**Folding long-range FPV quadcopter**

**Who it is for**
- Hobby pilots, flying clubs and college drone courses. They order from our catalogue, carry the aircraft on foot to the flying site and repair it themselves.
- It films and explores at long range, flown through its own camera.

**Goals and targets**
- Four rotors with 8-inch (203 mm) propellers, 20 N of full thrust each.
- Payload 1 kg: battery, straps and an action camera. Full thrust at least four times the loaded weight.
- At most 800 g without battery.
- Loaded hover on 20 A or less.
- Folds by hand, without tools, to 500 × 180 mm or less with the propellers off. The arms must not fold in flight.
- Seen from above, no propeller within a 120° sector ahead of the flight camera.
- Flight camera adjustable from level to 50° up.
- Tail antennas and satellite module adjustable by hand over 20° to 50° of lean, to suit fast forward flight.
- A nose-first landing, 100 N on the nose, does no lasting harm. The lens must not be the first thing to touch a flat wall.

**Must fit**
- Six-cell packs, 22.2 V (25.2 V full), XT60 plug, held by straps.
- Circuit boards on the 30.5 mm square, M3.
- Flight camera 19 mm wide, two M2 holes a side, 6.5 mm apart.
- Video transmitter 32.5 × 30.5 × 14.5 mm, 9 W, M2 on a 25.5 mm square.
- Satellite module 25 × 25 × 8 mm.
- Action cameras made for the usual three-prong fork with an M5 bolt.

**Environment**
- Outdoors up to 40 °C, dust and wet grass. Not for rain.

**Volume and cost**
- 1,500 a year.
- A middle-priced product: cost matters, but it must last.

**How we make things**
- We assemble and test in house. Job shops nearby offer printing, casting, composites, machining, moulding, sheet metal, wire forming and board assembly.

**Design reasoning**

**What the aircraft has to carry**

1. **Loads.** At the brief's limits the aircraft weighs 1.8 kg, or 17.7 N, and four rotors lift 80 N, 4.5 times that. The design case for each arm is 20 N upward at its motor. The hardest case for a fold is motor torque and drag together.

**Blades out of the picture, arms into a rucksack**

2. **Wide front, narrower rear.** A plain square of rotors needs about 216 mm between centres to keep 203 mm discs apart. With the camera at this nose, that leaves only about 108° free. I swing the front arms to 13° ahead of square, with 123 mm from pivot to rotor. The rear arms trail at 45° and are 146 mm long. The spans become 305 and 272 mm, the discs on each side clear each other by 13 mm, and at least 135° stays free.

3. **Fold about vertical pins.** With a horizontal hinge, thrust would work on the fold with 20 N × 146 mm = 2.9 N m, so it would need a strong latch. About a vertical pin, thrust only bends the arm against the plates above and below it. The front arms fold 77° to straight ahead, the rear arms 45° to straight aft.

4. **Friction holds the arm, a ball finds the place.** The fold must resist 0.34 N m of peak motor torque plus about 1 N of drag × 0.146 m, or 0.49 N m.
   - A disc spring under each pivot screw presses with 410 N. Two faces at a mean radius of 6.5 mm with friction 0.15 give 410 × 0.15 × 2 × 0.0065 = 0.8 N m.
   - I expect 0.6 N m after 0.1 mm of wear.
   - A sprung ball clicks into a cone at each end of the travel, and the arm's tail meets a locator there.
   - A spare hole lets a pilot screw the open arm fast.

5. **Frame screws must not pinch the arms.** Each 7 mm arm turns between two 0.1 mm steel shims. The locators between the plates are faced to 7.2 mm, so they take the clamping of the frame screws. The pivot is a stainless sleeve pressed into the bottom plate, with an M8 × 0.75 screw from above.

**A frame that insulates**

6. **Phenolic laminate for plates and arms.** Carbon is about six times as stiff. It also conducts, shades antennas and costs more. Here motor wires sweep over the deck's edge at every fold, and live boards sit just above it.
   - The price is bending. An arm about 12 mm wide, 7 thick and 130 free, at 10 GPa, gives 20 × 130³ / (3 × 10,000 × 343) = 4.3 mm. With its root I expect 5 to 8 mm.
   - Plain bending stress is 20 × 124 / 118 = 21 MPa where the arm narrows, and 20 × 146 / 73.5 = 40 MPa across the pivot hole. That leaves out the hole's notch effect and fatigue, so lasting strength isn't shown. It must be worked out and proved in repeated bursts; if it falls short, the arm's root must be wider.
   - To match carbon, the arm would have to be nearly 13 mm thick.

7. **Three plates.** The 3 mm bottom plate carries the nose and the central plate, also 3 mm, carries the tail. They overlap around the pivots, where the arms load them. The 2.5 mm top plate, 22 mm above the deck, takes the battery, with notches for its straps.

**Nose and tail**

8. **Metal cheeks, soft inserts.** Two milled 7075 cheeks, 22 mm apart, step over the ends of the top and bottom plates. Their front edges curve round the camera's pivot at 14.5 mm. Straight sloping edges would reach only 10.8 mm toward a wall when the aircraft leans 28° forward, and leave the lens 2.1 mm ahead. The camera sits in soft inserts with a 60° arc slot. When the aircraft lands 10 to 35° nose-down, a soft chin takes the first touch. A soft bracket carries the action camera's fork.

9. **A ratchet at the tail.** A plain clamp would need a key at every change. Here three soft nibs click along a notched steel plate at 15, 30, 45 and 60°. The bolt tightens on a steel spacer and squeezes the soft ears by a fixed 0.5 mm, so it is never undone.

**Power and heat**

10. **Direct drive.** A 1,050 rpm/V motor gives 0.0091 N m/A. Full thrust takes about 30 A, or 0.27 N m; the motor is rated at 0.2 and peaks at 0.34 N m. Hover asks a quarter of full thrust or less. Two 4 × 9 × 4 mm bearings carry each rotor.

11. **Hover current.** Ideal power for 16.7 N on four 203 mm discs is 121 W. If a third of the pack's power reaches the air, that is 363 W, or 16 A.

12. **Cooling.** The 9 W transmitter sits on a slotted aluminium plate set into an opening in the deck. The speed controller has no heat spreader. At 22 A a motor I estimate a rise of 65 K in the airflow.

**Making 1,500 a year**

- **Plates, arms, locators:** milled from laminate sheet. The left arm is the right one turned over.
- **Cheeks, inlets, cooling plate:** milled aluminium. Inside corners that seat a plate are drilled out.
- **Standoffs, pivots, tail spacer, antenna holder:** turned.
- **Feet, inserts, bracket, chin, tail base, tail mount:** moulded TPU. Ten pieces an aircraft would mean 15,000 prints a year. Moulding asks for cored thick places and, on the larger pieces, 1° of draft; bores that must grip are 0.25 mm tight.
- **Side covers:** moulded PC. **Battery pad:** moulded PVC. **Wire covers:** sawn PC profile.
- **Ratchet:** laser-cut 1.5 mm spring steel.
- **Speed and flight controllers:** FR4 circuit boards, assembled by a board shop.
- **Bought:** motors, propellers, springs, shims, ball plungers, dowels, radio gear, camera, plug, fasteners.

**Wires that fold and tilt**

- Three wires run along each arm under a cover, round the pivot and under the side cover. A tie to the nearest standoff keeps pulls off the solder pads.
- The four leads to the tilting camera, satellite module and antennas each have a slack bow.
- The battery lead passes through the top plate. There is no fuse; the plug isolates.

**Order of assembly**

1. Press sleeves, dowels, nuts and plungers. Fit motor, foot and wire cover to each arm.
2. Set locators, shims and arms on the bottom plate.
3. Add the central plate with its transmitter, then the springs. Run each pivot screw down until the spring is flat, and back it off 55°.
4. Fit standoffs and tail base, then the speed controller; solder and tie the wires. Add the flight controller and receiver.
5. Build the camera cage aside and screw it on.
6. Slide on the side covers; close with top plate and pad.
7. Fit the tail mount, and the propellers last.

**Service:** the boards are reached under the top plate. Changing an arm means taking off the bottom plate and peeling a wire cover, the price of pivots trapped between plates.

**Check against the brief**

- Payload and thrust: 80 / 16.7 = 4.8 times the loaded weight; to be tested.
- Mass: met, 702 g.
- Hover: 16 A estimated; to be tested.
- Folded: met, 403 × 154 mm with the tail mount at 15°, or 440 long with the antenna laid right back. With propellers on it is 557 mm long, and taking them off needs a spanner.
- Arms stay open: met by calculation, 0.8 N m of friction when new, and 0.6 when worn plus 0.4 from the ball, against 0.49; wear to be tested.
- Clear view: met, 135° at the worst tilt.
- Camera tilt: met, 0 to 60°.
- Tail lean: met, 15 to 60° in four steps.
- Nose landing: to be tested.
- Lens protected: met by calculation. With the blades stopped and the camera tilted up to match the aircraft's lean, the lens reaches 12.9 mm from its pivot toward the wall and the cheeks' edges 14.5, so they lead by 1.6 mm at every tilt. When the aircraft leans over 13° more than the camera is tilted, the camera's own rim touches first, not the glass. Whether the cheeks show in the picture has to be checked: seen from 2 mm behind the lens's tip, they come in about 72° off its axis.
- Mating sizes: met. Boards sit on the 30.5 mm square with M3, the 19 mm camera on M2 holes 6.5 mm apart, and the 32.5 × 30.5 × 14.5 mm transmitter on M2 at 25.5 mm. The satellite module has a 25 × 25 mm seat, the action camera a three-prong fork for M5, and the pack an XT60 and strap notches.
- 40 °C: to be tested; the speed controller could reach 105 °C. If its parts or the capacitor aren't rated for that, it needs a heat spreader, which isn't in the model yet.
- Dust and wet grass: to be tested; the bay is vented, not sealed, so the boards need a protective coating, still to be specified.
- Cost: not costed; to be worked out before release.
- Weak spots: the arms bend visibly at full thrust. A cracked central plate would drop the aircraft. At 2.5 mm I estimate its lasting strength at 18 to 19 N a rotor, just short of the 20 N that is held only in bursts. At 3 mm it has (3 / 2.5)² = 1.44 times that, 26 to 27 N, but the spring seats are sunk 0.5 mm and leave only 2.5 mm round the pivots. There I can't count on more than the 18 to 19 N, so the plate must become 3.5 mm thick to keep 3 mm under the springs. That must then be proved before release in repeated bursts at full thrust. Pilots who want crisp handling need the same outlines in carbon. Transmitter and camera draw 10 W / 9 V = 1.1 A, and a plug contact is rated at about 1 A. If a single one failed, the pilot would fly blind, so in the six-way plug supply and return have two contacts each, 1.1 / 2 = 0.55 A apiece, and data the other two. The transmitter must be bought with the same pairs.

design.py (build123d, millimetres) builds the pieces and their assembly, and ends with product, the parts list, where each made piece names the folder of its shop programs. Its other words: bodies: what moves as one, the first standing still; joins: how the copies of a body hold; joints: a tree, each at 0 in the pose drawn; holds_by: the pair that keeps a setting, or hand, or load; flexible: thin and springy; stops: copies that meet at the end of a range; followers: pushed along until they touch; cables: drawn only; order: each copy with the way it comes from, and how far; show: about six seconds of the product at work; in_place: wound, tied or threaded where it sits; yearly: how many are made in a year; spec: the ratings, loads, sizes and flows of such a product; drives: what moves each axis; tools: tool points with their payload; balances: it walks, flies, swims or balances. Part 1 of 2:

FILE: design.py
"""Folding 8-inch long-range FPV quadcopter, deadcat layout, built up without its battery. The nose points to +y."""

import functools
import math

from build123d import *


UP = (Align.CENTER, Align.CENTER, Align.MIN)
SIDES = {"right": 1, "left": -1}

# Layers, from the floor up
FOOT_H, BOTTOM_T, ARM_T, CENTRAL_T, PLATE_T, STANDOFF_L = 13.5, 3, 7, 3, 2.5, 22
SHIM_D, SHIM_T = 16, 0.1  # each arm turns between two steel shims, so the frame screws never pinch it
LOCATOR_T = ARM_T + 2 * SHIM_T
Z_ARM = FOOT_H
Z_MOTOR = Z_ARM + ARM_T
Z_FLOOR = Z_ARM - SHIM_T
Z_BOTTOM = Z_FLOOR - BOTTOM_T
Z_CENTRAL = Z_FLOOR + LOCATOR_T
Z_DECK = Z_CENTRAL + CENTRAL_T
Z_TOP = Z_DECK + STANDOFF_L
Z_ROOF = Z_TOP + PLATE_T
RECESS, EDGE_BREAK, GRIP = 0.7, 0.4, 0.25  # GRIP: by which a soft piece's seat is tight, over twice the mould's tolerance
DECK_BREAK, LEAD_IN, DRAFT = 0.6, 0.3, 1  # the motor wires sweep over the deck's edge
M2_CLEAR, M3_CLEAR, M5_CLEAR, HEAD_SEAT = 2.2, 3.2, 5.2, 6.4

# Arms: y of the pivot, length to the rotor, open and folded angle from +x, blade angle from +x (right side)
PIVOT_X, PIVOT_D = 32.5, 10
ARMS = {"front": (80, 123, 13, 90, 28), "rear": (-5, 146, -45, -90, 0)}
CORNERS = [(end, side) for end in ARMS for side in SIDES]
ROOT_HALF, NECK_HALF, PAD_HALF, TAIL_R = 9.5, 5.3, 10.5, 4.4
DETENT_AT, DETENT_ANGLE, DETENT_HOLE = 14, 19, 3.2
SEAT_D, SEAT_ANGLE = 3.6, 60  # the ball bears on a cone, clear of both its rims
LOCK_AT, LOCK_ANGLE, TAIL_L = 21.7, 13.5, 24.7
MOTOR_PCD, SHAFT_CLEAR = 19, 9  # four M3 on a 19 mm circle
TIP_AT, TIP_AF, PEG_AF = 15.5, 11, 6.6
PLUNGER_D, PLUNGER_L, PLUNGER_PRESS, BALL_D, BALL_STROKE = 5, ARM_T, 0.02, 4, 1.4  # the body is captive between the plates

# Pivot set, M8 x 0.75 inside a 10 mm sleeve
PIVOT_THREAD, PIVOT_PITCH, PIVOT_BORE, PIVOT_KEY, PIVOT_KEY_DEEP = 8, 0.75, 3, 5, 4
SLEEVE_D, SLEEVE_L, FLANGE_D, FLANGE_T, FLANGE_SLOT = 9.94, 12.5, 12.5, 1.5, (1.5, 0.6)
SLEEVE_SEAT = (10.04, 2.8)  # pressed into the bottom plate, where it stays and doesn't turn
PIVOT_HEAD_D, PIVOT_HEAD_T, PIVOT_SCREW_L, PIVOT_RELIEF, PIVOT_SINK = 13, 1.8, 13, (7, 1.5), 6.2
SPRING_D, SPRING_BORE, SPRING_T, SPRING_FREE, SPRING_TRAVEL = 16, 8.2, 0.6, 1.05, 0.34  # disc spring DIN 2093 B under the head, 410 N as fitted
SPRING_SEAT = (16.4, 0.5)
Z_SPRING = Z_DECK - SPRING_SEAT[1] + SHIM_T
Z_PIVOT_HEAD = Z_SPRING + SPRING_FREE - SPRING_TRAVEL  # the screw is run down until the spring is flat, then backed off 55 degrees

# Posts and hole patterns
POST_X, BAY_POSTS, TAIL_POST = 13, (-5, 90), -70
POST_D, THIN_POST_D, POST_THREAD_L = 5, 4.6, 6.5
POST_FLATS = (4.5, 4)  # across and long: the bay's standoffs are held by them
DOWEL_X, DOWEL_Y, DOWEL_D, DOWEL_L, DOWEL_OUT = 19.5, {"front": 90.5, "rear": -11.5}, 2, 8, 1.7  # two to each locator
DOWEL_SEAT = (2.05, 2)
CAGE_X = 13.5  # middle of the cheek's rail, 0.5 outside the row of posts
CAGE_TOP_SCREWS, CAGE_FLOOR_SCREW, SPARE_HOLE = (107.5, 132.5), 147.5, 132.5
STACK_Y, STACK, SMALL_STACK, VIDEO_HOLES = 42, 30.5, 20, 25.5  # the usual 30.5, 20 and 25.5 mm squares
NOSE_BAY_Y, VENT_Y, VENT_AF, LEAD_HOLE_Y, LEAD_HOLE_AF = 110.5, -38, 21, 76, 16.5
PRESS_NUT_HOLE, PRESS_NUT_H = 4.2, 1.5

# Right halves of the plates: x, y, corner radius
REAR_EAR = [(35, -17.6, 3), (45.2, -15.4, 9), (45.2, -3.5, 3)]
BOTTOM_EDGE = [(9, -9.3, 6), (20.8, -18.3, 1), (25, -15.5, 2), *REAR_EAR, (22.5, 18.8, 6), (22.5, 56, 8), (44.6, 73, 9), (45.4, 87, 9),
               (39, 91.3, 2), (25.5, 89.3, 3), (17, 97, 4), (17, 149, 2), (14, 151.5, 1), (9.5, 151.5, 1), (5.5, 146.5, 2)]
CENTRAL_EDGE = [(9, -76.5, 3), (16.5, -72.5, 2), (16.5, -63.5, 2), (19, -61.5, 1.5), (19, -20, 2), (24.5, -15.5, 2), *REAR_EAR, (22.5, 19.5, 6),
                (22.5, 59, 8), (44.6, 74, 9), (45.4, 88, 9), (38.5, 92.6, 2), (25.5, 91, 2), (19.5, 96.5, 1.5), (0, 92.5, 12)]
TOP_EDGE = [(5, -73, 1.6), (5.4, -77, 1), (9.5, -77, 2), (16.7, -73, 2), (16.7, -65, 2), (19.3, -63, 1.5), (19.3, -52, 2), (14.7, -48, 2),
            (14.7, -28, 2), (19.3, -24, 2), (19.3, -13, 1.5), (16.7, -10.5, 2), (16.7, -1.5, 2), (19.3, 1, 1.5), (19.3, 25.5, 2), (14.7, 29.5, 2),
            (14.7, 55.5, 2), (19.3, 59, 2), (19.3, 72, 2), (22.3, 75, 2), (22.3, 112, 2), (18, 115.5, 2), (18, 133.5, 2), (12.5, 138, 1),
            (9.5, 135.5, 1), (9.5, 129.5, 1), (10.8, 127.5, 2), (10.8, 115.3, 2), (6.3, 111, 2), (6.3, 104, 2), (0, 100, 2)]
TAIL_RECESS = [(9.5, -81, 0), (22, -81, 0), (22, -61.5, 0), (9.5, -67.5, 2)]
WAIST_RECESS = [(9.5, -7.5, 2), (22, -14, 0), (22, 3, 0), (9.5, -2.5, 2)]
NOSE_RECESS = [(10.2, 144, 2), (20, 144, 0), (20, 155, 0), (10.2, 155, 0)]
LOBED_EDGE = [(0, -26.5, 5), (6.8, -23.5, 3), (6.8, -16, 1.6), (3.7, -13, 4), (3.7, -7, 4), (7, -3.8, 3), (10.5, -3.8, 1.6),
              (10.5, 3.8, 1.6), (7, 3.8, 3), (3.7, 7, 4), (3.7, 13, 4), (6.8, 16, 1.6), (6.8, 23.5, 3), (0, 26.5, 5)]
PAD_EDGE, PAD_T, PAD_RIM = [(0, -71.5, 2), (11.3, -65, 2), (11.3, 50, 2), (0, 56.5, 2)], 3, 1

# Camera cage, as y, z
CHEEK_IN, CHEEK_T, CHEEK_SUNK = STANDOFF_L / 2, 5, 1  # the web lies sunk between the rails on both faces
CROSS_POSTS = {"rear": (114, 41.5), "front": (141, 44.5), "chin": (155, 14.5)}
INLET_SCREW, EDGE_THREAD_L, EDGE_DRILL_L = (133.5, 17.3), 5, 6.2
HORN_Y, TOE_Y = 138.3, 151.7  # the cheek steps over the ends of the top and bottom plates
CHEEK_EDGE = [(103, Z_TOP, 1), (103, 32, 3), (128.5, Z_FLOOR, 2), (TOE_Y, Z_FLOOR, 0), (TOE_Y, Z_BOTTOM, 1), (158, Z_BOTTOM, 4), (166.2, 25, 3), (166.2, 38.5, 14.5),  # round the camera's pivot, ahead of the lens
              (151, 42.7, 2), (143, Z_ROOF + 0.3, 2), (HORN_Y, Z_ROOF + 0.3, 0.5), (HORN_Y, Z_TOP, 0)]
CORNER_RELIEFS = [(HORN_Y - 0.8, Z_TOP + 0.8), (TOE_Y - 0.8, Z_FLOOR - 0.8)]  # drilled 2.5, so that the plates seat in the milled corners
CHEEK_RELIEF = [(121, 37.5, 3), (121, 26, 3), (128, 21.5, 3), (156, 21.5, 3), (170, 14, 0), (170, 39.5, 0), (143, 39.5, 3), (139, 37.5, 3)]
CHEEK_VENTS, VENT_L, VENT_W = [(130.5, 35), (132.5, 31.3), (134.5, 27.6), (138, 23.9)], 11, 2
INLET_EDGE = [(104.5, 45.3, 1), (104.5, 34, 2), (106.5, 29.5, 2), (128, 17, 2), (129.5, 14.3, 0.5), (143, 14.3, 0.5), (140.5, 18.5, 2), (126.5, 25, 3),
              (123.5, 35, 2), (128.5, 45.3, 0.5)]
INLET_T, INLET_GAP, INLET_CREASES, INLET_BOSS_D = 1.5, 4.8, (20.5, 35), 8.2
CAMERA_AT, CAMERA_TILT, CAMERA_TILT_MAX, CAMERA_HOLES = (151.7, 27.5), 30, 60, 6.5
CAMERA_W, INSERT_R, INSERT_FLANGE, INSERT_WELL, INSERT_HOLE = 19, 3.2, (0.8, 1.2), 1, 2.1  # a 19 mm micro camera with two M2 a side
PRONG_AT, PRONG_GAP, PRONG_MID = (123, 56), 3.2, 3  # action camera fork: 3 mm middle prong, on an M5 bolt
BRACKET_EDGE = [(110.3, Z_TOP, 0), (110.3, 37.8, 3.6), (117.7, 37.8, 3.6), (117.7, 44, 2), (136, 44, 1), (138, 40.7, 2), (144.5, 40.7, 3), (146, 48.5, 2),
                (137, 52, 6), (126.5, 62, 6), (118.5, 62, 5), (113.5, 53.5, 2), (101, 51.5, 1.5), (101, Z_TOP, 0)]
BRACKET_CORE = [(104, Z_TOP - 1, 0), (104.5, Z_ROOF - 0.2, 1), (110.3, Z_ROOF - 0.2, 1), (110.3, Z_TOP - 1, 0)]  # behind the top plate's fork
BRACKET_PLAN = [(0, 100.6, 2), (6, 104.3, 1.5), (6, 111.2, 1.5), (9.2, 114.2, 1.5), (9.2, 135.7, 0), (10.9, 137.2, 0), (10.9, 150, 0)]
BUMPER_EDGE = [(147, Z_FLOOR, 0), (TOE_Y, Z_FLOOR, 0), (TOE_Y, 8, 1), (160, 8, 2), (162, 13, 1.5), (158, 18.8, 3), (153, 18.8, 2), (151, 16.6, 0), (147, 16.6, 0.5)]
BUMPER_GAP = [(7.3, 151, 0.5), (7.4, 158, 3), (11.5, 163, 0)]  # the camera's heel swings through it

# Side cover: section as x, z; plan as x, y; edge as y, z
COVER_WALL, COVER_END_WALL, EYE_R, EYE_T, EYE_DRAFT = 1.5, 2.3, 3.7, 2, 0.2
COVER_SECTION = [(24.5, Z_DECK), (27.5, 26.5), (27.5, 38.5), (20.9, 47.5)]
COVER_PLAN = [(17.2, -9), (27.5, 14), (27.5, 65), (22.7, 101)]
COVER_EDGE = [(-9, Z_TOP, 0), (-9, 42, 1), (0, 28.7, 1.5), (9, 28.7, 1.5), (12, Z_DECK, 0), (66, Z_DECK, 0), (72, 28, 2), (97, 28, 1.5), (101, 33, 1.5),
              (101, Z_TOP, 0), (71.5, Z_TOP, 0), (70.5, 47.5, 0), (60, 47.5, 0), (56, 44, 1.5), (32, 44, 1.5), (28, 47.5, 0), (3, 47.5, 0), (1, Z_TOP, 0)]
COVER_VENTS = [[(-1.5, 43.3), (1, 43.3), (8, 38.4), (6.3, 35.9), (-2.5, 42)], [(-0.5, 37.8), (8, 31.9), (6, 30.2), (4.5, 30.6), (-2, 35.2)],
               [(77, 42.3), (98.5, 43.3), (98.5, 42), (80.5, 39)], [(81.5, 36.2), (98.5, 39.7), (98.5, 35.8), (84.5, 32.8)], [(86, 31.3), (97.8, 33.8), (96.8, 31.6), (88, 29.7)]]
WIRE_D, WIRE_PITCH = 2, 2.15
WIRE_COVER_AT, WIRE_COVER_L, WIRE_COVER_W, WIRE_COVER_H, WIRE_COVER_LEG, WIRE_COVER_ROOF = {"front": 23, "rear": 25}, 66, 10.4, 3.4, 1.5, 1

# Tail: the mount is drawn level about its bolt, and leans back
TAIL_HINGE, TAIL_LEAN, TAIL_STEP = (-80.5, 31.5), 30, 15
TAIL_NOTCHES = [TAIL_STEP * k for k in (1, 2, 3, 4)]
BASE_H, BASE_SLEEVE_D, BASE_WEB, BASE_WEB_H, BASE_WINDOW, TONGUE_R = 15, 7.4, 4, 13, (17, 3.5), 5.5
SLOT_HALF, EAR_HALF, EAR_R, KEEL_HALF, SLOT_ROOF = 2.3, 8.5, 6.2, 6.5, 8.4
SPACER_D, SPACER_L = 7, 2 * (EAR_HALF - GRIP)  # the bolt tightens on this tube and squeezes the ears by a fixed amount
RATCHET_T, RATCHET_R, NIB_TIP, NIB_ROOT = 1.5, 7.4, 5.8, 6.65  # three nibs on the mount share the load
TRAY_HALF, TRAY_Y, TRAY_Z, TRAY_FLOOR, GPS_W = 14.3, -7.8, (9, 16), 10, 25  # seat for a 25 x 25 mm module; at the first notch it clears the top plate by 0.5
MAST_Y, MAST_RIBS, CLIP_D, CLIP_MOUTH, CLIP_WAY = -30.5, (240, 300), 4.4, 3.4, 208
CLIP_AT = (-8.7, 4.8)  # the slot runs on toward the bolt, so that the arms fold under the T antenna at every notch
HOLDER_D, HOLDER_L, HOLDER_NECK, STEM_D = 10, 6, (6.5, 4.5), 3.5
COOLER_W, COOLER_T, FIN_PITCH, FIN_GAP = 34, 1.5, 3.3, 1.5

# Motor 2807 and propeller 8 x 4.5
BELL_D, STATOR_D, STATOR_H, STATOR_Z, MOTOR_H, MOTOR_BASE_T, STUD_L, SLEEVE_END = 34.5, 28, 7, 7, 20.5, 3.8, 14, 28
PROP_PITCH, HUB_D, HUB_H = 114, 13.5, 7
BLADE = [(4, 8, 3, 0), (17, 13.5, 2.5, -0.5), (31, 19.5, 2, -0.5), (45, 20.5, 1.7, 0.5), (60, 18.5, 1.4, 2.5), (75, 15, 1.2, 5.5), (89, 11, 1, 9.5),
         (100, 5.5, 0.7, 14)]  # station, chord, thickness, sweep behind the axis; 203 over the tips

# Boards and radio gear
BOARD_T, BOARD_HOLE, BOARD_R, GROMMET_H, GROMMET_D, GROMMET_LIP = 1.6, 4, 3, 7.5, 6.2, 3
ESC_SIZE, FC_SIZE, CAPACITOR_D, CAPACITOR_L = (45, 48), (43, 39.4), 10, 20
Z_STACK = Z_DECK + PRESS_NUT_H
Z_ESC = Z_STACK + GROMMET_LIP
Z_FC = Z_ESC + GROMMET_H
PHASE_PADS, BATTERY_PAD, CAPACITOR_LEAD, PAD_ROW = (10.5, 15, 19.5), 5.2, 2.5, 21.5
CAPACITOR_GAP, CAPACITOR_FOAM = 1.5, (8, 16)  # from the board's edge to the can; the pad that it is stuck down on
FC_SOCKETS = {"esc": -5.2, "video": 6, "gps": 3.5, "radio": -7.5}  # x on the rear edge for the first two, y on the right edge for the others
VIDEO_SIZE, RECEIVER_SIZE, RECEIVER_Y = (32.5, 30.5, 14.5), (11, 18, 3.5), -8
TIE_W, TIE_T, TIE_HALF, TIE_TILT, Z_TIE = 2.5, 1, 4.2, 30, Z_DECK + 3.8  # a tie lashes each motor's wires to a standoff
TIE_WAYS = {"front": -45, "rear": 27}  # from +x, square to the wires (right side)
CORE_D, LEAD_D, LEAD_X, PLUG_Y, PLUG_L, PLUG_H = 0.8, 4.2, 4, 21, 30, 8.2
SLACK_BOWS = {"gps": (14.5, -45), "radio": (-9, -44), "camera": (8, 121), "video": (-23, 1.5)}  # the leads' slack for the two tilts: x, y; for the last, y, z in the tail mount


def sin(degrees):
    return math.sin(math.radians(degrees))


def cos(degrees):
    return math.cos(math.radians(degrees))


def outline(corners, plane=Plane.XY):
    """A sketch through corners (x, y, radius)."""
    points, bends = [Vector(*c[:2]) for c in corners], []
    for k, (here, corner) in enumerate(zip(points, corners)):
        back, on = (points[k - 1] - here).normalized(), (points[(k + 1) % len(points)] - here).normalized()
        radius, half = sum(corner[2:]), back.get_angle(on) / 2
        tangent, bulge = radius * cos(half) / sin(half), radius / sin(half) - radius
        bends.append([here + back * tangent, here + (back + on).normalized() * bulge, here + on * tangent] if radius else [here])
    edges = []
    for before, bend in zip(bends[-1:] + bends, bends):
        edges.append(Edge.make_line(before[-1], bend[0]))
        if len(bend) > 1:
            edges.append(Edge.make_three_point_arc(*bend))
    with BuildSketch(plane) as sketch:
        add(Face(Wire(edges)))
    return sketch.sketch


def mirrored(half):
    """The corners of a right half, and those of its left half."""
    return [*half, *[(-c[0], *c[1:]) for c in reversed(half) if c[0]]]


def pairs(x, *ys):
    return [(s * x, y) for y in ys for s in (1, -1)]


def square(pitch, y=0):
    return pairs(pitch / 2, y - pitch / 2, y + pitch / 2)


def hexagon(across_flats, radius, at=(0, 0), turn=90):
    r = across_flats / 2 / cos(30)
    return [(at[0] + r * cos(turn + 60 * k), at[1] + r * sin(turn + 60 * k), radius) for k in range(6)]


def tail_point(end, reach, angle, folded=False):
    """Where a point of the right arm's tail lies on the plates."""
    y, _, opened, shut, _ = ARMS[end]
    way = (shut if folded else opened) + 180 - math.copysign(angle, opened)
    return PIVOT_X + reach * cos(way), y + reach * sin(way)


def stop_edge(end, x):
    """y of the open right arm's straight edge at x."""
    y, _, opened, _, _ = ARMS[end]
    return y + (x - PIVOT_X) * sin(opened) / cos(opened) + math.copysign(ROOT_HALF, opened) / cos(opened)


PIVOTS = pairs(PIVOT_X, *[a[0] for a in ARMS.values()])
DOWELS = pairs(DOWEL_X, *DOWEL_Y.values())
SEAT_APEX = SEAT_D / 2 * cos(SEAT_ANGLE / 2) / sin(SEAT_ANGLE / 2)
BALL_OUT = SHIM_T + SEAT_APEX + BALL_D / 2 - BALL_D / 2 / sin(SEAT_ANGLE / 2)
LOCK_HOLES = [p for end in ARMS for p in pairs(*tail_point(end, LOCK_AT, LOCK_ANGLE))]
DETENT_HOLES = [p for end in ARMS for folded in (False, True) for p in pairs(*tail_point(end, DETENT_AT, DETENT_ANGLE, folded))]
MOTOR_HOLES = [(MOTOR_PCD / 2 * cos(a), MOTOR_PCD / 2 * sin(a)) for a in (45, -45, 135, -135)]
PLUNGER_AT = (-DETENT_AT * cos(DETENT_ANGLE), DETENT_AT * sin(DETENT_ANGLE))
LOCK_HOLE_AT = (-LOCK_AT * cos(LOCK_ANGLE), LOCK_AT * sin(LOCK_ANGLE))
SUNK_SCREWS = [*pairs(POST_X, *BAY_POSTS, SPARE_HOLE), *LOCK_HOLES]
BOTTOM_SCREWS = [*SUNK_SCREWS, *pairs(CAGE_X, CAGE_FLOOR_SCREW)]
NOSE_HOLES = [*square(SMALL_STACK, NOSE_BAY_Y), *square(VIDEO_HOLES, NOSE_BAY_Y)]
CENTRAL_SCREWS = [*pairs(POST_X, *BAY_POSTS, TAIL_POST), *square(SMALL_STACK, STACK_Y)]
PRESS_NUTS = [*square(STACK, STACK_Y), *LOCK_HOLES]
TAIL_HOLES = [*square(STACK, VENT_Y), *square(VIDEO_HOLES, VENT_Y)]
TOP_SCREWS = [*pairs(POST_X, TAIL_POST, *BAY_POSTS), *pairs(CAGE_X, *CAGE_TOP_SCREWS)]


def lobes(y):
    return outline([(u, y + v, r) for u, v, r in mirrored(LOBED_EDGE)])


def both_sides(*shapes):
    with BuildSketch() as sketch:
        for corners in shapes:
            add(outline(corners))
        mirror(about=Plane.YZ)
    return sketch.sketch


def diagonal_slots(y, inner, outer, width):
    """Four slots from the corners of one square pattern to those of a larger one."""
    with BuildSketch() as slots:
        with Locations((0, y)), PolarLocations((inner + outer) / 4 / cos(45), 4, 45):
            SlotCenterToCenter((outer - inner) / 2 / cos(45), width)
    return slots.sketch


def drilled(points, d):
    with BuildSketch() as holes:
        with Locations(*points):
            Circle(d / 2)
    return holes.sketch


# ---------------------------------------------------------------- plates and arms


def make_bottom_plate():
    with BuildPart() as plate:
        extrude(outline(mirrored(BOTTOM_EDGE)), BOTTOM_T)
        extrude(drilled(PIVOTS, PIVOT_D), BOTTOM_T, mode=Mode.SUBTRACT)
        chamfer(plate.edges().group_by(Axis.Z)[0], EDGE_BREAK)
        for pocket in (lobes(STACK_Y), lobes(NOSE_BAY_Y), drilled(SUNK_SCREWS, HEAD_SEAT), both_sides(NOSE_RECESS), diagonal_slots(NOSE_BAY_Y, SMALL_STACK, VIDEO_HOLES, 4)):
            extrude(pocket, RECESS, mode=Mode.SUBTRACT)
        for points, d in ((BOTTOM_SCREWS, M3_CLEAR), (NOSE_HOLES, M2_CLEAR)):
            extrude(drilled(points, d), BOTTOM_T, mode=Mode.SUBTRACT)
        with Locations(*[(x, y, BOTTOM_T) for x, y in DETENT_HOLES]):
            CounterSinkHole(DETENT_HOLE / 2, SEAT_D / 2, BOTTOM_T, SEAT_ANGLE)
        with Locations(*[(x, y, BOTTOM_T) for x, y in DOWELS]):
            Hole(DOWEL_SEAT[0] / 2, DOWEL_SEAT[1])
        for way_in in (drilled([*square(STACK, STACK_Y), *square(SMALL_STACK, STACK_Y)], 6), diagonal_slots(STACK_Y, SMALL_STACK, STACK, 3.6)):
            extrude(way_in, BOTTOM_T, mode=Mode.SUBTRACT)  # a key reaches the stack screws
    return plate.part


def make_central_plate():
    with BuildPart() as plate:
        extrude(outline(mirrored(CENTRAL_EDGE)), CENTRAL_T)
        chamfer(plate.edges().group_by(Axis.Z)[-1], DECK_BREAK)
        with Locations(*[(x, y, CENTRAL_T) for x, y in PIVOTS]):
            CounterBoreHole(PIVOT_D / 2, SPRING_SEAT[0] / 2, SPRING_SEAT[1])
        chamfer(plate.edges().group_by(Axis.Z)[0], LEAD_IN)
        pockets = [outline(hexagon(12.6, 1.2, (0, VENT_Y + s * VENT_AF))) for s in (1, -1)]
        for pocket in (*pockets, diagonal_slots(VENT_Y, SMALL_STACK, STACK, 4.4), both_sides(TAIL_RECESS)):
            extrude(pocket, RECESS, mode=Mode.SUBTRACT)
        for window in (lobes(STACK_Y), outline(hexagon(VENT_AF, 1.6, (0, VENT_Y)))):
            extrude(window, CENTRAL_T, mode=Mode.SUBTRACT)
        for points, d in ((CENTRAL_SCREWS, M3_CLEAR), (PRESS_NUTS, PRESS_NUT_HOLE), (TAIL_HOLES, M2_CLEAR)):
            extrude(drilled(points, d), CENTRAL_T, mode=Mode.SUBTRACT)
    return plate.part


def make_top_plate():
    with BuildPart() as plate:
        extrude(outline(mirrored(TOP_EDGE)), PLATE_T)
        extrude(outline(hexagon(LEAD_HOLE_AF, 2, (0, LEAD_HOLE_Y))), PLATE_T, mode=Mode.SUBTRACT)
        chamfer(plate.edges().group_by(Axis.Z)[-1], EDGE_BREAK)
        with BuildSketch(Plane.XY.offset(PLATE_T)):  # the heads lie low under the battery
            add(both_sides(TAIL_RECESS, WAIST_RECESS))
            add(drilled(pairs(CAGE_X, *CAGE_TOP_SCREWS), HEAD_SEAT))
        extrude(amount=-RECESS, mode=Mode.SUBTRACT)
        extrude(drilled(TOP_SCREWS, M3_CLEAR), PLATE_T, mode=Mode.SUBTRACT)
    return plate.part


def arm(length):
    """Along +x from its pivot; the tail's straight edge is at +y, and the arm is turned over for the other side."""
    edge = [(12, ROOT_HALF, 8), (22, 7.2, 30), (45, 6.1, 200), (length - 18, NECK_HALF, 18), (length - 9, PAD_HALF, 1.5), (length, PAD_HALF - 0.6, 40),
            (length + 9, PAD_HALF, 1.5), (length + 12, TIP_AF / 2, 1.6), (length + TIP_AT + 3.2, TIP_AF / 2, 1.2)]
    end, under = -TAIL_L, ROOT_HALF - 2 * TAIL_R
    tail = [(-3.5, -ROOT_HALF, 8), (-16, under, 5), (end, under, TAIL_R - 0.1), (end, ROOT_HALF, TAIL_R - 0.1)]
    with BuildPart() as bar:
        extrude(outline([*[(u, -v, r) for u, v, r in edge], (length + TIP_AT + 6.4, 0, 1.2), *edge[::-1], *tail[::-1]]), ARM_T)
        for at, d in (((0, 0), PIVOT_D), (PLUNGER_AT, PLUNGER_D)):
            extrude(drilled([at], d), ARM_T, mode=Mode.SUBTRACT)
        chamfer(bar.edges().group_by(Axis.Z)[0] + bar.edges().group_by(Axis.Z)[-1], EDGE_BREAK)
        with BuildSketch():
            add(drilled([LOCK_HOLE_AT], M3_CLEAR))
            with Locations((length, 0)):
                add(drilled(MOTOR_HOLES, M3_CLEAR))
                Circle(SHAFT_CLEAR / 2)
                SlotCenterPoint((-3.5, 0), (-7, 0), 3)
                add(outline(hexagon(PEG_AF, 1.1, (TIP_AT, 0), 0)))
        extrude(amount=ARM_T, mode=Mode.SUBTRACT)
    return bar.part


def make_front_arm():
    return arm(ARMS["front"][1])


def make_rear_arm():
    return arm(ARMS["rear"][1])


WING_TIP = PIVOT_X - ROOT_HALF  # a folded arm lies against it
LOCATOR_HOLES = {"front": (78, 6.2), "rear": (1.5, 10.5)}


def locator(half, end):
    y, size = LOCATOR_HOLES[end]
    with BuildPart() as stop:
        extrude(outline(mirrored(half)), LOCATOR_T)
        for points, d in ((pairs(POST_X, BAY_POSTS[end == "front"]), M3_CLEAR), ([(0, y)], size)):
            extrude(drilled(points, d), LOCATOR_T, mode=Mode.SUBTRACT)
        with Locations(*[(x, y, LOCATOR_T) for x, y in pairs(DOWEL_X, DOWEL_Y[end])]):
            CounterSinkHole(DOWEL_D / 2, DOWEL_D / 2 + LEAD_IN, LOCATOR_T, 90)
    return stop.part


def make_front_locator():
    half = [(5.5, 72.5, 5.4), (5.5, stop_edge("front", 5.5), 2.5), (WING_TIP, stop_edge("front", WING_TIP), 0.5), (WING_TIP, 93, 1), (19.5, 96.3, 1), (0, 92.4, 12)]
    return locator(half, "front")


def make_rear_locator():
    half = [*BOTTOM_EDGE[:2], (WING_TIP, -16, 1), (WING_TIP, stop_edge("rear", WING_TIP), 0.5), (8.3, stop_edge("rear", 8.3), 2.5), (8.3, 11, 2)]
    return locator(half, "rear")


# ---------------------------------------------------------------- turned pieces


def turned(profile):
    """A solid of revolution about z from (radius, z) corners."""
    with BuildPart() as piece:
        revolve(outline(profile, Plane.XZ), Axis.Z)
    return piece.part


def make_pivot_sleeve():
    r, bore, flange, seat, step = SLEEVE_D / 2, PIVOT_THREAD / 2, FLANGE_D / 2, SLEEVE_SEAT[0] / 2, SLEEVE_SEAT[1]
    with BuildPart() as sleeve:
        add(turned([(bore, -FLANGE_T), (flange - 0.5, -FLANGE_T), (flange, 0.5 - FLANGE_T), (flange, 0), (seat, 0), (seat, step - LEAD_IN), (r, step),
                    (r, SLEEVE_L - LEAD_IN), (r - LEAD_IN, SLEEVE_L), (bore, SLEEVE_L)]))
        with Locations((0, 0, -FLANGE_T)):
            Box(FLANGE_D + 2, FLANGE_SLOT[0], FLANGE_SLOT[1], align=UP, mode=Mode.SUBTRACT)  # for the peg spanner
    return sleeve.part


PIVOT_SOCKET_FLOOR = PIVOT_HEAD_T - PIVOT_KEY_DEEP - 1  # chip room under the broached hexagon


def make_pivot_screw():
    r, head, relief, bore, key, sink = PIVOT_THREAD / 2, PIVOT_HEAD_D / 2, PIVOT_RELIEF[0] / 2, PIVOT_BORE / 2, PIVOT_KEY / 2, PIVOT_SINK / 2
    with BuildPart() as screw:
        add(turned([(bore, -PIVOT_SCREW_L), (r - 0.6, -PIVOT_SCREW_L), (r, 0.6 - PIVOT_SCREW_L), (r, -PIVOT_RELIEF[1]), (relief, -PIVOT_RELIEF[1]), (relief, 0), (head, 0),
                    (head, 0.6), (head - 2, PIVOT_HEAD_T), (sink, PIVOT_HEAD_T), (key, PIVOT_HEAD_T + key - sink), (key, PIVOT_SOCKET_FLOOR), (bore, PIVOT_SOCKET_FLOOR)]))
        with BuildSketch(Plane.XY.offset(PIVOT_HEAD_T)):
            RegularPolygon(key + 0.02, 6, major_radius=False)
        extrude(amount=-PIVOT_KEY_DEEP, mode=Mode.SUBTRACT)
    return screw.part


def standoff(d):
    r, top = d / 2, STANDOFF_L
    return turned([(1.5, 0), (r - 0.2, 0), (r, 0.2), (r, top - 0.2), (r - 0.2, top), (1.5, top), (1.5, top - POST_THREAD_L), (1.25, top - POST_THREAD_L),
                   (1.25, POST_THREAD_L), (1.5, POST_THREAD_L)])


def make_standoff():
    across_flats, length = POST_FLATS
    with BuildPart() as post:
        add(standoff(POST_D))
        with Locations(*[(s * (across_flats + POST_D) / 2, 0, STANDOFF_L - length) for s in (1, -1)]):
            Box(POST_D, POST_D, length, align=UP, mode=Mode.SUBTRACT)
    return post.part


def make_thin_standoff():
    return standoff(THIN_POST_D)


def make_tail_spacer():
    r, bore = SPACER_D / 2, M5_CLEAR / 2
    return turned([(bore, 0), (r, 0), (r, SPACER_L - LEAD_IN), (r - LEAD_IN, SPACER_L), (bore, SPACER_L)])


def make_antenna_holder():
    r, neck, bore, top = HOLDER_D / 2, HOLDER_NECK[0] / 2, STEM_D / 2 + 0.05, HOLDER_L + HOLDER_NECK[1]
    with BuildPart() as holder:
        add(turned([(bore, 0), (r - 0.5, 0), (r, 0.5), (r, HOLDER_L), (neck, HOLDER_L), (neck, top - 0.4), (neck - 0.4, top), (bore, top)]))
        with Locations((0, 0, HOLDER_L / 2)):
            Cylinder(2, HOLDER_D + 2, rotation=(0, 90, 0), mode=Mode.SUBTRACT)  # two M4 set screws, reached with the holder pulled out
    return holder.part


# ---------------------------------------------------------------- camera cage


def across(corners, x0, x1):
    """An outline in y, z, drawn out from x0 to x1."""
    with BuildPart() as prism:
        extrude(outline(corners, Plane.YZ.offset(x0)), x1 - x0, dir=(1, 0, 0))
    return prism.part


def drafted(sketch, up, down):
    """Drawn out both ways from a mould's parting, where the sketch lies."""
    with BuildPart() as prism:
        for amount in (up, -down):
            extrude(sketch, amount, taper=DRAFT)
    return prism.part


def pin(at, d, x0, x1):
    """A round bar along x through (y, z)."""
    with BuildPart() as bar:
        with BuildSketch(Plane.YZ.offset(x0)):
            add(drilled([at], d))
        extrude(amount=x1 - x0)
    return bar.part


def other_hand(piece):
    with BuildPart() as left:
        mirror(piece, Plane.YZ)
    return left.part


CHEEK_OUT = CHEEK_IN + CHEEK_T
WEB_IN, WEB_OUT = CHEEK_IN + CHEEK_SUNK, CHEEK_OUT - CHEEK_SUNK
EDGE_HOLES = [*[(y, Z_TOP, -1) for y in CAGE_TOP_SCREWS], (CAGE_FLOOR_SCREW, Z_FLOOR, 1)]


def insert_plane(s):
    """At the camera's pivot: z outward, x toward the middle of the lock screw's arc."""
    middle = 90 + CAMERA_TILT_MAX / 2
    return Plane((0, *CAMERA_AT), x_dir=(0, cos(middle), sin(middle)), z_dir=(s, 0, 0))


def teardrop(grow, plane):
    """The outline of the camera insert: it takes in the pivot and the arc of the lock screw."""
    with BuildSketch(plane) as drop:
        Polygon((0, 0), *[(CAMERA_HOLES * cos(k * CAMERA_TILT_MAX / 2), CAMERA_HOLES * sin(k * CAMERA_TILT_MAX / 2)) for k in (-1, 0, 1)], align=None)
        offset(amount=INSERT_R + grow)
    return drop.sketch


def cheek_layer(x0, x1):
    """The cheek's outline, chamfered on its outer face."""
    with BuildPart() as layer:
        add(across(CHEEK_EDGE, x0, x1))
        chamfer(layer.edges().group_by(Axis.X)[-1], EDGE_BREAK)
    return layer.part


@functools.cache
def make_right_cheek():
    with BuildPart() as rails:
        add(cheek_layer(CHEEK_IN, CHEEK_OUT))
        add(across(CHEEK_RELIEF, WEB_IN, WEB_OUT), mode=Mode.SUBTRACT)
        for x, way in ((WEB_OUT, 1), (WEB_IN, -1)):
            extrude(outline(CHEEK_RELIEF, Plane.YZ.offset(x)), CHEEK_SUNK, dir=(way, 0, 0), taper=-45, mode=Mode.SUBTRACT)
    with BuildPart() as cheek:
        add(cheek_layer(WEB_IN, WEB_OUT))
        add(rails.part)
        extrude(teardrop(0, insert_plane(1)), CHEEK_OUT, mode=Mode.SUBTRACT)
        with BuildSketch(Plane.YZ.offset(CHEEK_IN)):
            with Locations(*CHEEK_VENTS):
                SlotOverall(VENT_L, VENT_W)
            add(drilled(CROSS_POSTS.values(), M3_CLEAR))
            add(drilled([INLET_SCREW], 3))
            add(drilled(CORNER_RELIEFS, 2.5))
        extrude(amount=CHEEK_T, mode=Mode.SUBTRACT)
        for y, z, way in EDGE_HOLES:  # M3
            with Locations(Plane((CAGE_X, y, z), z_dir=(0, 0, way))):
                Cylinder(1.5, EDGE_THREAD_L, align=UP, mode=Mode.SUBTRACT)
                Cylinder(1.25, EDGE_DRILL_L, align=UP, mode=Mode.SUBTRACT)
    return cheek.part


def make_left_cheek():
    return other_hand(make_right_cheek())


INLET_INSIDE = [(CHEEK_OUT, 10), (CHEEK_OUT, INLET_CREASES[0]), (CHEEK_OUT + INLET_GAP, INLET_CREASES[1]), (CHEEK_OUT + INLET_GAP, 50)]  # x, z


@functools.cache
def make_right_inlet():
    section = [*INLET_INSIDE, *[(x + INLET_T, z) for x, z in INLET_INSIDE[::-1]]]
    y, z = CROSS_POSTS["rear"]
    with BuildPart() as inlet:
        extrude(outline(section, Plane.XZ), 150, dir=(0, 1, 0))
        for x, width, mode in ((CHEEK_OUT, INLET_BOSS_D, Mode.ADD), (CHEEK_OUT + INLET_T, HEAD_SEAT, Mode.SUBTRACT)):  # the head lies deep in a notch
            with BuildSketch(Plane.YZ.offset(x)):
                SlotCenterPoint((y, z + 3), (y, z), width)
            extrude(amount=INLET_GAP, mode=mode)
        add(across(INLET_EDGE, 0, 30), mode=Mode.INTERSECT)
        for at in (CROSS_POSTS["rear"], INLET_SCREW):
            add(pin(at, M3_CLEAR, 0, 30), mode=Mode.SUBTRACT)
    return inlet.part


def make_left_inlet():
    return other_hand(make_right_inlet())


INSERT_FACE = WEB_OUT - INSERT_WELL


def insert_holes():
    with BuildSketch() as holes:
        add(drilled([(0, 0), (2.8, 1.8), (2.8, -1.8)], INSERT_HOLE))
        with BuildLine(mode=Mode.PRIVATE) as path:
            CenterArc((0, 0), CAMERA_HOLES, -CAMERA_TILT_MAX / 2, CAMERA_TILT_MAX)
        SlotArc(path.wire(), INSERT_HOLE)
    return holes.sketch


def make_camera_insert():
    """The same piece serves both sides; z counts from the aircraft's middle."""
    reach, thick = INSERT_FLANGE
    with BuildPart() as insert:
        extrude(teardrop(GRIP / 2, Plane.XY.offset(CAMERA_W / 2)), WEB_OUT - CAMERA_W / 2)
        chamfer(insert.edges().group_by(Axis.Z)[-1], LEAD_IN)
        extrude(teardrop(reach, Plane.XY.offset(WEB_IN - thick)), thick)
        extrude(teardrop(-0.9, Plane.XY.offset(INSERT_FACE)), INSERT_WELL, mode=Mode.SUBTRACT)
        extrude(insert_holes(), WEB_OUT, mode=Mode.SUBTRACT)
    return insert.part


def prong_gaps():
    with BuildPart() as gaps:
        with BuildSketch(Plane.XY.offset(Z_ROOF + 0.3)):
            with Locations(*pairs((PRONG_MID + PRONG_GAP) / 2, 130)):
                Rectangle(PRONG_GAP - 0.1, 36)
        extrude(amount=20, taper=-DRAFT / 2)
    return gaps.part


def make_camera_bracket():
    half = CHEEK_IN - 0.1
    with BuildPart() as bracket:
        extrude(outline(mirrored(BRACKET_PLAN), Plane.XY.offset(Z_TOP)), 20)  # rises through the top plate's fork
        with Locations((0, 128, Z_TOP - 10)):
            Box(2 * half, 40, 10, align=UP)
        add(drafted(outline(BRACKET_EDGE, Plane.YZ), half, half), mode=Mode.INTERSECT)
        add(across(BRACKET_CORE, -half, half), mode=Mode.SUBTRACT)
        add(prong_gaps(), mode=Mode.SUBTRACT)
        for at, d in ((CROSS_POSTS["rear"], THIN_POST_D - GRIP), (CROSS_POSTS["front"], THIN_POST_D - GRIP), (PRONG_AT, M5_CLEAR)):
            add(pin(at, d, -half, half), mode=Mode.SUBTRACT)
    return bracket.part


def make_chin_bumper():
    half, toe = CHEEK_OUT + 0.5, [(140, 30), (140, Z_BOTTOM - 0.1), (157.3, Z_BOTTOM - 0.1), (159.3, Z_FLOOR - 1), (170, Z_FLOOR - 1), (170, 30)]
    with BuildPart() as bumper:
        add(drafted(outline(BUMPER_EDGE, Plane.YZ), half, half))
        extrude(outline(mirrored([(half, 140), (half, 162, 2.5)])), 30, mode=Mode.INTERSECT)
        for x0, x1 in ((CHEEK_IN - 0.1, half), (-half, 0.1 - CHEEK_IN)):  # the cheeks' toes stand in it
            add(across(toe, x0, x1), mode=Mode.SUBTRACT)
        extrude(outline(mirrored(BUMPER_GAP)), 30, mode=Mode.SUBTRACT)
        add(pin(CROSS_POSTS["chin"], THIN_POST_D - GRIP, -half, half), mode=Mode.SUBTRACT)
    return bumper.part


# ---------------------------------------------------------------- covers, pad, feet


def cover_lines(walls):
    """Section and plan of the right side cover, so many walls in from its outside."""
    thick = (COVER_END_WALL, COVER_WALL, COVER_WALL, COVER_END_WALL)
    return [(x - walls * COVER_WALL, z) for x, z in COVER_SECTION], [(x - walls * t, y) for (x, y), t in zip(COVER_PLAN, thick)]


def cover_body(walls):
    section, plan = cover_lines(walls)
    with BuildPart() as bulge:
        extrude(outline([(0, plan[0][1]), *plan, (0, plan[-1][1])]), 60, dir=(0, 0, 1))
        extrude(outline([(0, section[0][1]), *section, (0, section[-1][1])], Plane.XZ), 120, both=True, mode=Mode.INTERSECT)
    return bulge.part


@functools.cache
def make_right_cover():
    with BuildPart() as eyes:  # slip over the bay's standoffs
        tip, root, low = POST_X - EYE_R, COVER_SECTION[1][0], Z_TOP - EYE_T
        with BuildSketch(Plane.XY.offset(low)):
            for y in BAY_POSTS:
                add(outline([(tip, y + EYE_R, EYE_R - 0.2), (tip, y - EYE_R, EYE_R - 0.2), (root, y - EYE_R - EYE_DRAFT), (root, y + EYE_R + EYE_DRAFT)]))
            add(drilled([(POST_X, y) for y in BAY_POSTS], POST_D + 0.2), mode=Mode.SUBTRACT)
        extrude(amount=EYE_T)
        wedge = [(tip - 1, low + EYE_DRAFT), (root, low), (root, Z_TOP), (tip - 1, Z_TOP - EYE_DRAFT)]
        extrude(outline(wedge, Plane.XZ), 120, both=True, mode=Mode.INTERSECT)
        add(cover_body(0.5), mode=Mode.INTERSECT)
    with BuildPart() as cover:
        add(cover_body(0))
        add(cover_body(1), mode=Mode.SUBTRACT)
        add(across(COVER_EDGE, 0, 30), mode=Mode.INTERSECT)
        with BuildSketch(Plane.YZ):
            for corners in COVER_VENTS:
                add(outline([(y, z, 0.5) for y, z in corners]))
        extrude(amount=30, mode=Mode.SUBTRACT)
        add(eyes.part)
    return cover.part


def make_left_cover():
    return other_hand(make_right_cover())

WIRE_COVER_SECTION = mirrored([(WIRE_COVER_W / 2 - WIRE_COVER_LEG, WIRE_COVER_H - WIRE_COVER_ROOF), (WIRE_COVER_W / 2 - WIRE_COVER_LEG, 0), (WIRE_COVER_W / 2, 0),
                               (WIRE_COVER_W / 2, WIRE_COVER_H - 0.6), (WIRE_COVER_W / 2 - 0.6, WIRE_COVER_H)])


def make_wire_cover():
    return across(WIRE_COVER_SECTION, 0, WIRE_COVER_L)


def make_battery_pad():
    with BuildPart() as pad:
        for inset, height in ((0, PAD_T / 2), (PAD_RIM, PAD_T)):
            with BuildSketch():
                add(outline(mirrored(PAD_EDGE)))
                if inset:
                    offset(amount=-inset)
                add(drilled(pairs(POST_X, BAY_POSTS[0]), 2 * (3.6 + inset)), mode=Mode.SUBTRACT)
            extrude(amount=height)
    return pad.part


FOOT_PLAN = [(-9.2, 1.2, 1), (-3, 4.4, 12), (4.5, 10.9, 4), (9.8, 10.5, 3), (12, 7.4, 1.5), (20.2, 7.4, 1.5)]  # from the rotor's axis outward
FOOT_TIP, FOOT_APEX, FOOT_RISE, FOOT_SIDE_RISE, FOOT_FLOOR = 24.6, 3, 11.5, 7, 4
FOOT_WELL, FOOT_WELL_DEEP = [(-3.5, 2.6, 2), (2.5, 3.8, 3), (4.6, 1.8, 1.5), (8, 1.8, 1.5)], 10  # under the motor's shaft, and cored on toward the tip


def foot_well():
    with BuildPart() as well:
        extrude(outline(mirrored([(v, u, r) for u, v, r in FOOT_WELL]), Plane((0, 0, FOOT_H), x_dir=(0, 1, 0), z_dir=(0, 0, -1))), FOOT_WELL_DEEP, taper=DRAFT)
    return well.part


def peg_core():
    """Hollows the peg from below."""
    return turned([(0, FOOT_H - 3), (1.8, FOOT_H - 3), (1.6, FOOT_H + ARM_T - 1.6, 0.6), (0, FOOT_H + ARM_T - 1.6)]).moved(Location((TIP_AT, 0, 0)))


def make_foot():
    half, top = 12, FOOT_H + ARM_T
    with BuildPart() as foot:
        add(drafted(outline([*[(u, -v, r) for u, v, r in FOOT_PLAN], (FOOT_TIP, 0, 1.5), *FOOT_PLAN[::-1]], Plane.XY.offset(FOOT_H)), ARM_T, FOOT_H))
        add(across(mirrored([(1, 0), (half, FOOT_SIDE_RISE), (half, top)]), -20, 30), mode=Mode.INTERSECT)  # keel
        extrude(outline([(FOOT_APEX, 0), (FOOT_TIP + 2, 0), (FOOT_TIP + 2, FOOT_RISE + 1)], Plane.XZ), half, both=True, mode=Mode.SUBTRACT)
        with BuildSketch(Plane.XY.offset(FOOT_H)):  # the collar takes the arm's tip
            with Locations((-3, 0)):
                Rectangle(31.6, 2 * half)
            add(outline(hexagon(TIP_AF + 0.1, 1.2, (TIP_AT, 0), 0)))
            add(outline(hexagon(PEG_AF, 1.1, (TIP_AT, 0), 0)), mode=Mode.SUBTRACT)
        extrude(amount=ARM_T, mode=Mode.SUBTRACT)
        extrude(outline(hexagon(9.4, 1, (TIP_AT - 0.3, 0), 0), Plane.XY.offset(FOOT_H - 2)), -FOOT_H, taper=-DRAFT, mode=Mode.SUBTRACT)
        with Locations(*[(u, v, FOOT_H - FOOT_FLOOR) for u, v in MOTOR_HOLES[:2]]):
            Cone(3.25, 3, FOOT_H, align=(Align.CENTER, Align.CENTER, Align.MAX), mode=Mode.SUBTRACT)
        extrude(drilled(MOTOR_HOLES[:2], M3_CLEAR), FOOT_H, mode=Mode.SUBTRACT)
        add([foot_well(), peg_core()], mode=Mode.SUBTRACT)
    return foot.part


# ---------------------------------------------------------------- tail


FIN_BLOCK = hexagon(VENT_AF - 0.2, 1.6)


def fin_gaps():
    """Centre lines of the cooling plate's slots: a Y, and two chevrons in each of its angles."""
    lines, corner = [], VENT_AF / 2 / cos(30) - 0.6
    for way in (90, 210, 330):
        lines.append([(0, 0), (corner * cos(way + 60), corner * sin(way + 60))])
        for k in (1, 2):
            start = k * FIN_PITCH / cos(30)
            knee, leg = (start * cos(way), start * sin(way)), corner - start
            ends = [(knee[0] + leg * cos(way + s * 60), knee[1] + leg * sin(way + s * 60)) for s in (-1, 1)]
            lines.append([ends[0], knee, ends[1]])
    return lines


def make_cooling_plate():
    with BuildPart() as plate:
        with BuildSketch():
            RectangleRounded(COOLER_W, COOLER_W, 3)
            add(drilled(square(VIDEO_HOLES), M2_CLEAR), mode=Mode.SUBTRACT)
        extrude(amount=COOLER_T)
        extrude(outline(FIN_BLOCK), -CENTRAL_T)  # its fins fill the central plate's opening
        with BuildSketch():
            for line in fin_gaps():
                for start, end in zip(line, line[1:]):
                    SlotCenterPoint(((start[0] + end[0]) / 2, (start[1] + end[1]) / 2), end, FIN_GAP)
        extrude(amount=CENTRAL_T, both=True, mode=Mode.SUBTRACT)
    return plate.part


WEB_BACK = TAIL_POST - BASE_WEB / 2
RATCHET_X = SLOT_HALF - RATCHET_T


def base_window():
    with BuildPart() as window:
        with BuildSketch(Plane.XZ.offset(-WEB_BACK)):
            with Locations((0, TAIL_HINGE[1])):
                SlotOverall(*BASE_WINDOW)
        extrude(amount=-30)
    return window.part


def make_tail_base():
    y, z = TAIL_HINGE
    tongue = [(TAIL_POST, z - TONGUE_R), (TAIL_POST, Z_DECK + BASE_WEB_H), (WEB_BACK, Z_DECK + BASE_WEB_H), (y, z + TONGUE_R), (y, z - TONGUE_R)]
    with BuildPart() as base:
        with BuildSketch(Plane.XY.offset(z)) as web:
            with Locations((0, TAIL_POST)):
                Rectangle(2 * POST_X, BASE_WEB)
        add(drafted(web.sketch, Z_DECK + BASE_WEB_H - z, z - Z_DECK))
        add(drafted(Plane.XY.offset(z) * drilled(pairs(POST_X, TAIL_POST), BASE_SLEEVE_D), Z_DECK + BASE_H - z, z - Z_DECK))
        with Locations(*[(x, v, Z_DECK) for x, v in pairs(POST_X, TAIL_POST)]):
            Cylinder((THIN_POST_D - GRIP) / 2, BASE_H, align=UP, mode=Mode.SUBTRACT)
        add(across(tongue, -SLOT_HALF, RATCHET_X))
        add(base_window(), mode=Mode.SUBTRACT)
        add(pin(TAIL_HINGE, 2 * TONGUE_R, -SLOT_HALF, RATCHET_X))
        add(pin(TAIL_HINGE, SPACER_D, -SLOT_HALF, RATCHET_X), mode=Mode.SUBTRACT)
    return base.part


def nibs(first, last, reach):
    """A sector about the bolt, out to a radius, with a rounded tooth at each step of the lean from first to last."""
    half = TAIL_STEP / 2
    teeth = [corner for lean in range(first, last + 1, TAIL_STEP) for corner in ((NIB_TIP, lean, 0.2), (NIB_ROOT, lean + half, 0.3 * (lean < last)))]
    return [(-r * sin(a), r * cos(a), bend) for r, a, bend in ((reach, first - half, 0), (NIB_ROOT, first - half, 0), *teeth, (reach, last + half, 0))]


def make_ratchet():
    """Drawn flat about the bolt, the nose toward +x; its heel bears on the tail base's web."""
    heel = WEB_BACK - TAIL_HINGE[0]
    with BuildPart() as ratchet:
        with BuildSketch():
            Circle(RATCHET_R)
            with Locations((heel / 2, -1)):
                Rectangle(heel, 11)
            add(outline(nibs(TAIL_NOTCHES[0] - TAIL_STEP, TAIL_NOTCHES[-1] + TAIL_STEP, 2 * RATCHET_R)), mode=Mode.SUBTRACT)
            Circle(SPACER_D / 2 + 0.1, mode=Mode.SUBTRACT)
        extrude(amount=RATCHET_T)
    return ratchet.part


TRAY_FRONT, TRAY_BACK = TRAY_Y + TRAY_HALF, TRAY_Y - TRAY_HALF
HOLDER_Z, EAR_BORE = TRAY_Z[1] - HOLDER_L, SPACER_D + 0.2


def clip_notch(x0, x1):
    """The T antenna's seat, and its mouth toward the tail."""
    y, z = CLIP_AT
    with BuildPart() as notch:
        add(pin(CLIP_AT, CLIP_D - GRIP, x0, x1))
        with BuildSketch(Plane.YZ.offset(x0)):
            with Locations((y + 9 * cos(CLIP_WAY), z + 9 * sin(CLIP_WAY))):
                Rectangle(18, CLIP_MOUTH, rotation=CLIP_WAY)
        extrude(amount=x1 - x0)
    return notch.part


def tray_window():
    with BuildPart() as window:
        with BuildSketch(Plane.XZ.offset(2.5 - TRAY_FRONT)):
            with Locations((0, TRAY_FLOOR + 2.1)):
                RectangleRounded(13, 3.8, 1)
        extrude(amount=-30)
    return window.part


def tray_cores():
    """Pockets under the satellite module that keep the hips' walls even."""
    with BuildPart() as cores:
        with BuildSketch(Plane.XY.offset(TRAY_FLOOR)):
            with Locations(*pairs(5.8, -16.5)):
                RectangleRounded(4, 7, 1)
            with Locations(*pairs(5.8, -0.5)):
                RectangleRounded(4, 8, 1)
        extrude(amount=-4, taper=2 * DRAFT)
    return cores.part


def mast_core():
    """Between the tray and the holder's seat, from below."""
    with BuildPart() as core:
        with BuildSketch(Plane.XY.offset(-2)):
            with Locations((0, TRAY_BACK - 0.8)):
                RectangleRounded(9.6, 2.6, 1)
        extrude(amount=TRAY_Z[1], taper=DRAFT)
    return core.part


def make_tail_mount():
    nose, (parting, top) = MAST_Y - KEEL_HALF, TRAY_Z
    plan = [(KEEL_HALF, nose, KEEL_HALF - 0.1), (KEEL_HALF, TRAY_BACK - 3.5, 7), (TRAY_HALF, TRAY_BACK, 1.5), (TRAY_HALF, TRAY_FRONT, 2)]
    hips = mirrored([(KEEL_HALF - 0.3, -10), (KEEL_HALF + 0.1, 3.5), (TRAY_HALF, parting), (TRAY_HALF, top)])
    side = [(TRAY_FRONT, top), (nose - 1, top), (nose - 1, 7.5), (-24.5, -1), (-20.5, -1), (-20.5, -6, 1.2), (-15.5, -6, 2), (-10, -3, 3), (0, -3),
            (EAR_R - 1, 0), (EAR_R - 1, parting), (TRAY_FRONT, parting)]
    with BuildPart() as mount:
        add(drafted(outline(mirrored(plan), Plane.XY.offset(parting)), top - parting, parting + 7))
        with Locations(*[((KEEL_HALF - 0.2) * cos(a), MAST_Y + (KEEL_HALF - 0.2) * sin(a), 0) for a in MAST_RIBS]):
            Cylinder(0.6, top, align=UP)
        extrude(outline(hips, Plane.XZ), 50, both=True, mode=Mode.INTERSECT)
        add(across(side, -TRAY_HALF, TRAY_HALF), mode=Mode.INTERSECT)
        add(across([(-EAR_R, -EAR_R, EAR_R - 0.1), (EAR_R, -EAR_R, EAR_R - 0.1), (EAR_R, parting), (-EAR_R, parting)], -EAR_HALF, EAR_HALF))
        add(across([(MAST_Y, -10), (10, -10), (10, SLOT_ROOF), (MAST_Y, SLOT_ROOF)], -SLOT_HALF, SLOT_HALF), mode=Mode.SUBTRACT)  # tongue and coaxial leads
        add(across(nibs(-TAIL_STEP, TAIL_STEP, SLOT_ROOF + 1), RATCHET_X, SLOT_HALF))
        add(pin((0, 0), EAR_BORE, -TRAY_HALF, TRAY_HALF), mode=Mode.SUBTRACT)
        add(clip_notch(-TRAY_HALF, TRAY_HALF), mode=Mode.SUBTRACT)
        with BuildSketch(Plane.XY.offset(TRAY_FLOOR)):
            with Locations((0, TRAY_Y)):
                RectangleRounded(GPS_W - GRIP, GPS_W - GRIP, 1)
        extrude(amount=10, mode=Mode.SUBTRACT)
        add([tray_window(), tray_cores(), mast_core()], mode=Mode.SUBTRACT)
        for d, z0, z1 in ((HOLDER_D - GRIP, HOLDER_Z, top), (7, 0, HOLDER_Z), (HOLDER_D, -5, SLOT_ROOF - 0.5)):  # the holder is pressed down onto a shoulder
            with Locations((0, MAST_Y, z0)):
                Cylinder(d / 2, z1 - z0, align=UP, mode=Mode.SUBTRACT)
    return mount.part


# ---------------------------------------------------------------- boards


def board(size):
    with BuildPart() as laminate:
        with BuildSketch():
            RectangleRounded(*size, BOARD_R)
            add(drilled(square(STACK), BOARD_HOLE), mode=Mode.SUBTRACT)
        extrude(amount=BOARD_T)
    return laminate.part


def make_speed_controller():
    return board(ESC_SIZE)


def make_flight_controller():
    return board(FC_SIZE)


# ---------------------------------------------------------------- bought: motor and propeller

BEARING_SEATS, TUBE_D = (1.5, 11.5), 11  # two 684 bearings, 4 x 9 x 4


def make_motor_base():
    top = BEARING_SEATS[1] + 4
    with BuildPart() as base:
        with BuildSketch():
            Circle(STATOR_D / 2 + 1.5)
            with PolarLocations(10.3, 3, 270, 270):
                Ellipse(3, 3.8, mode=Mode.SUBTRACT)  # air windows
        extrude(amount=MOTOR_BASE_T)
        chamfer(base.edges().group_by(Axis.Z)[0].sort_by(SortBy.LENGTH)[-1], 2)
        Cylinder(TUBE_D / 2, top, align=UP)
        add(across(mirrored([(3.7, 0, 0.8), (3.7, 3, 1.2)]), -SLEEVE_END, -12))  # sleeve over the three leads
        add(turned([(0, 0), (4.5, 0), (4.5, BEARING_SEATS[0] + 4), (3.8, BEARING_SEATS[0] + 4), (3.8, BEARING_SEATS[1]), (4.5, BEARING_SEATS[1]), (4.5, top), (0, top)]), mode=Mode.SUBTRACT)
        extrude(drilled(MOTOR_HOLES, 3), MOTOR_BASE_T, mode=Mode.SUBTRACT)
    return base.part


def make_motor_stator():
    with BuildPart() as stator:
        with BuildSketch(Plane.XY.offset(STATOR_Z)):
            Circle(STATOR_D / 2)
            Circle(STATOR_D / 2 - 0.9, mode=Mode.SUBTRACT)
            with PolarLocations(STATOR_D / 2, 12, 15):
                Rectangle(3, 1.4, mode=Mode.SUBTRACT)
            with PolarLocations(10, 12):
                Rectangle(6.6, 1.8)
            Circle(7.5)
            Circle(TUBE_D / 2, mode=Mode.SUBTRACT)
        extrude(amount=STATOR_H)
    return stator.part


def make_motor_windings():
    with BuildPart() as coil:
        with BuildSketch(Plane.YZ.offset(7.8)):
            with Locations((0, STATOR_Z + STATOR_H / 2)):
                RectangleRounded(3.9, STATOR_H + 3.6, 1.6)
                Rectangle(1.8, STATOR_H, mode=Mode.SUBTRACT)
        extrude(amount=5)
    with BuildPart() as windings:
        with PolarLocations(0, 12):
            add(coil.part)
        add(turned([(7, STATOR_Z - 1.4), (8.6, STATOR_Z - 1.4), (8.6, STATOR_Z - 0.4), (7, STATOR_Z - 0.4)]))  # links from coil to coil
    return windings.part


def make_motor_bearing():
    return turned([(2, 0), (2.8, 0), (2.8, 0.3), (3.8, 0.3), (3.8, 0), (4.5, 0), (4.5, 4), (3.8, 4), (3.8, 3.7), (2.8, 3.7), (2.8, 4), (2, 4)])


def make_motor_bell():
    r, ring, seat, top = BELL_D / 2, BELL_D / 2 - 1.1, MOTOR_H, MOTOR_H + STUD_L
    under = BEARING_SEATS[1] + 4.1
    with BuildPart() as bell:
        add(turned([(0, 0.2), (3, 0.2), (3, 1.4), (1.98, 1.4), (1.98, under), (2.8, under), (2.8, 16.6), (6, 16.6), (6, 18.3), (13.5, 17.3), (ring, 15.2),
                    (ring, MOTOR_BASE_T + 0.6), (r, MOTOR_BASE_T + 0.6), (r, 16), (14.5, 18.8), (6.5, 19.8), (6.5, seat), (2.5, seat), (2.5, top - 0.5), (2, top), (0, top)]))
        with BuildSketch(Plane.XY.offset(16)):
            with PolarLocations(0, 6):
                add(outline([(7.3, -1.8, 1), (14, -5.4, 1.5), (14, 5.4, 1.5), (7.3, 1.8, 1)]))
        extrude(amount=5, mode=Mode.SUBTRACT)
        with BuildSketch(Plane.XY.offset(STATOR_Z)):
            with PolarLocations((STATOR_D / 2 + 0.25 + ring) / 2, 14):
                Rectangle(ring - STATOR_D / 2 - 0.25, 5)  # magnets
        extrude(amount=STATOR_H)
    return bell.part
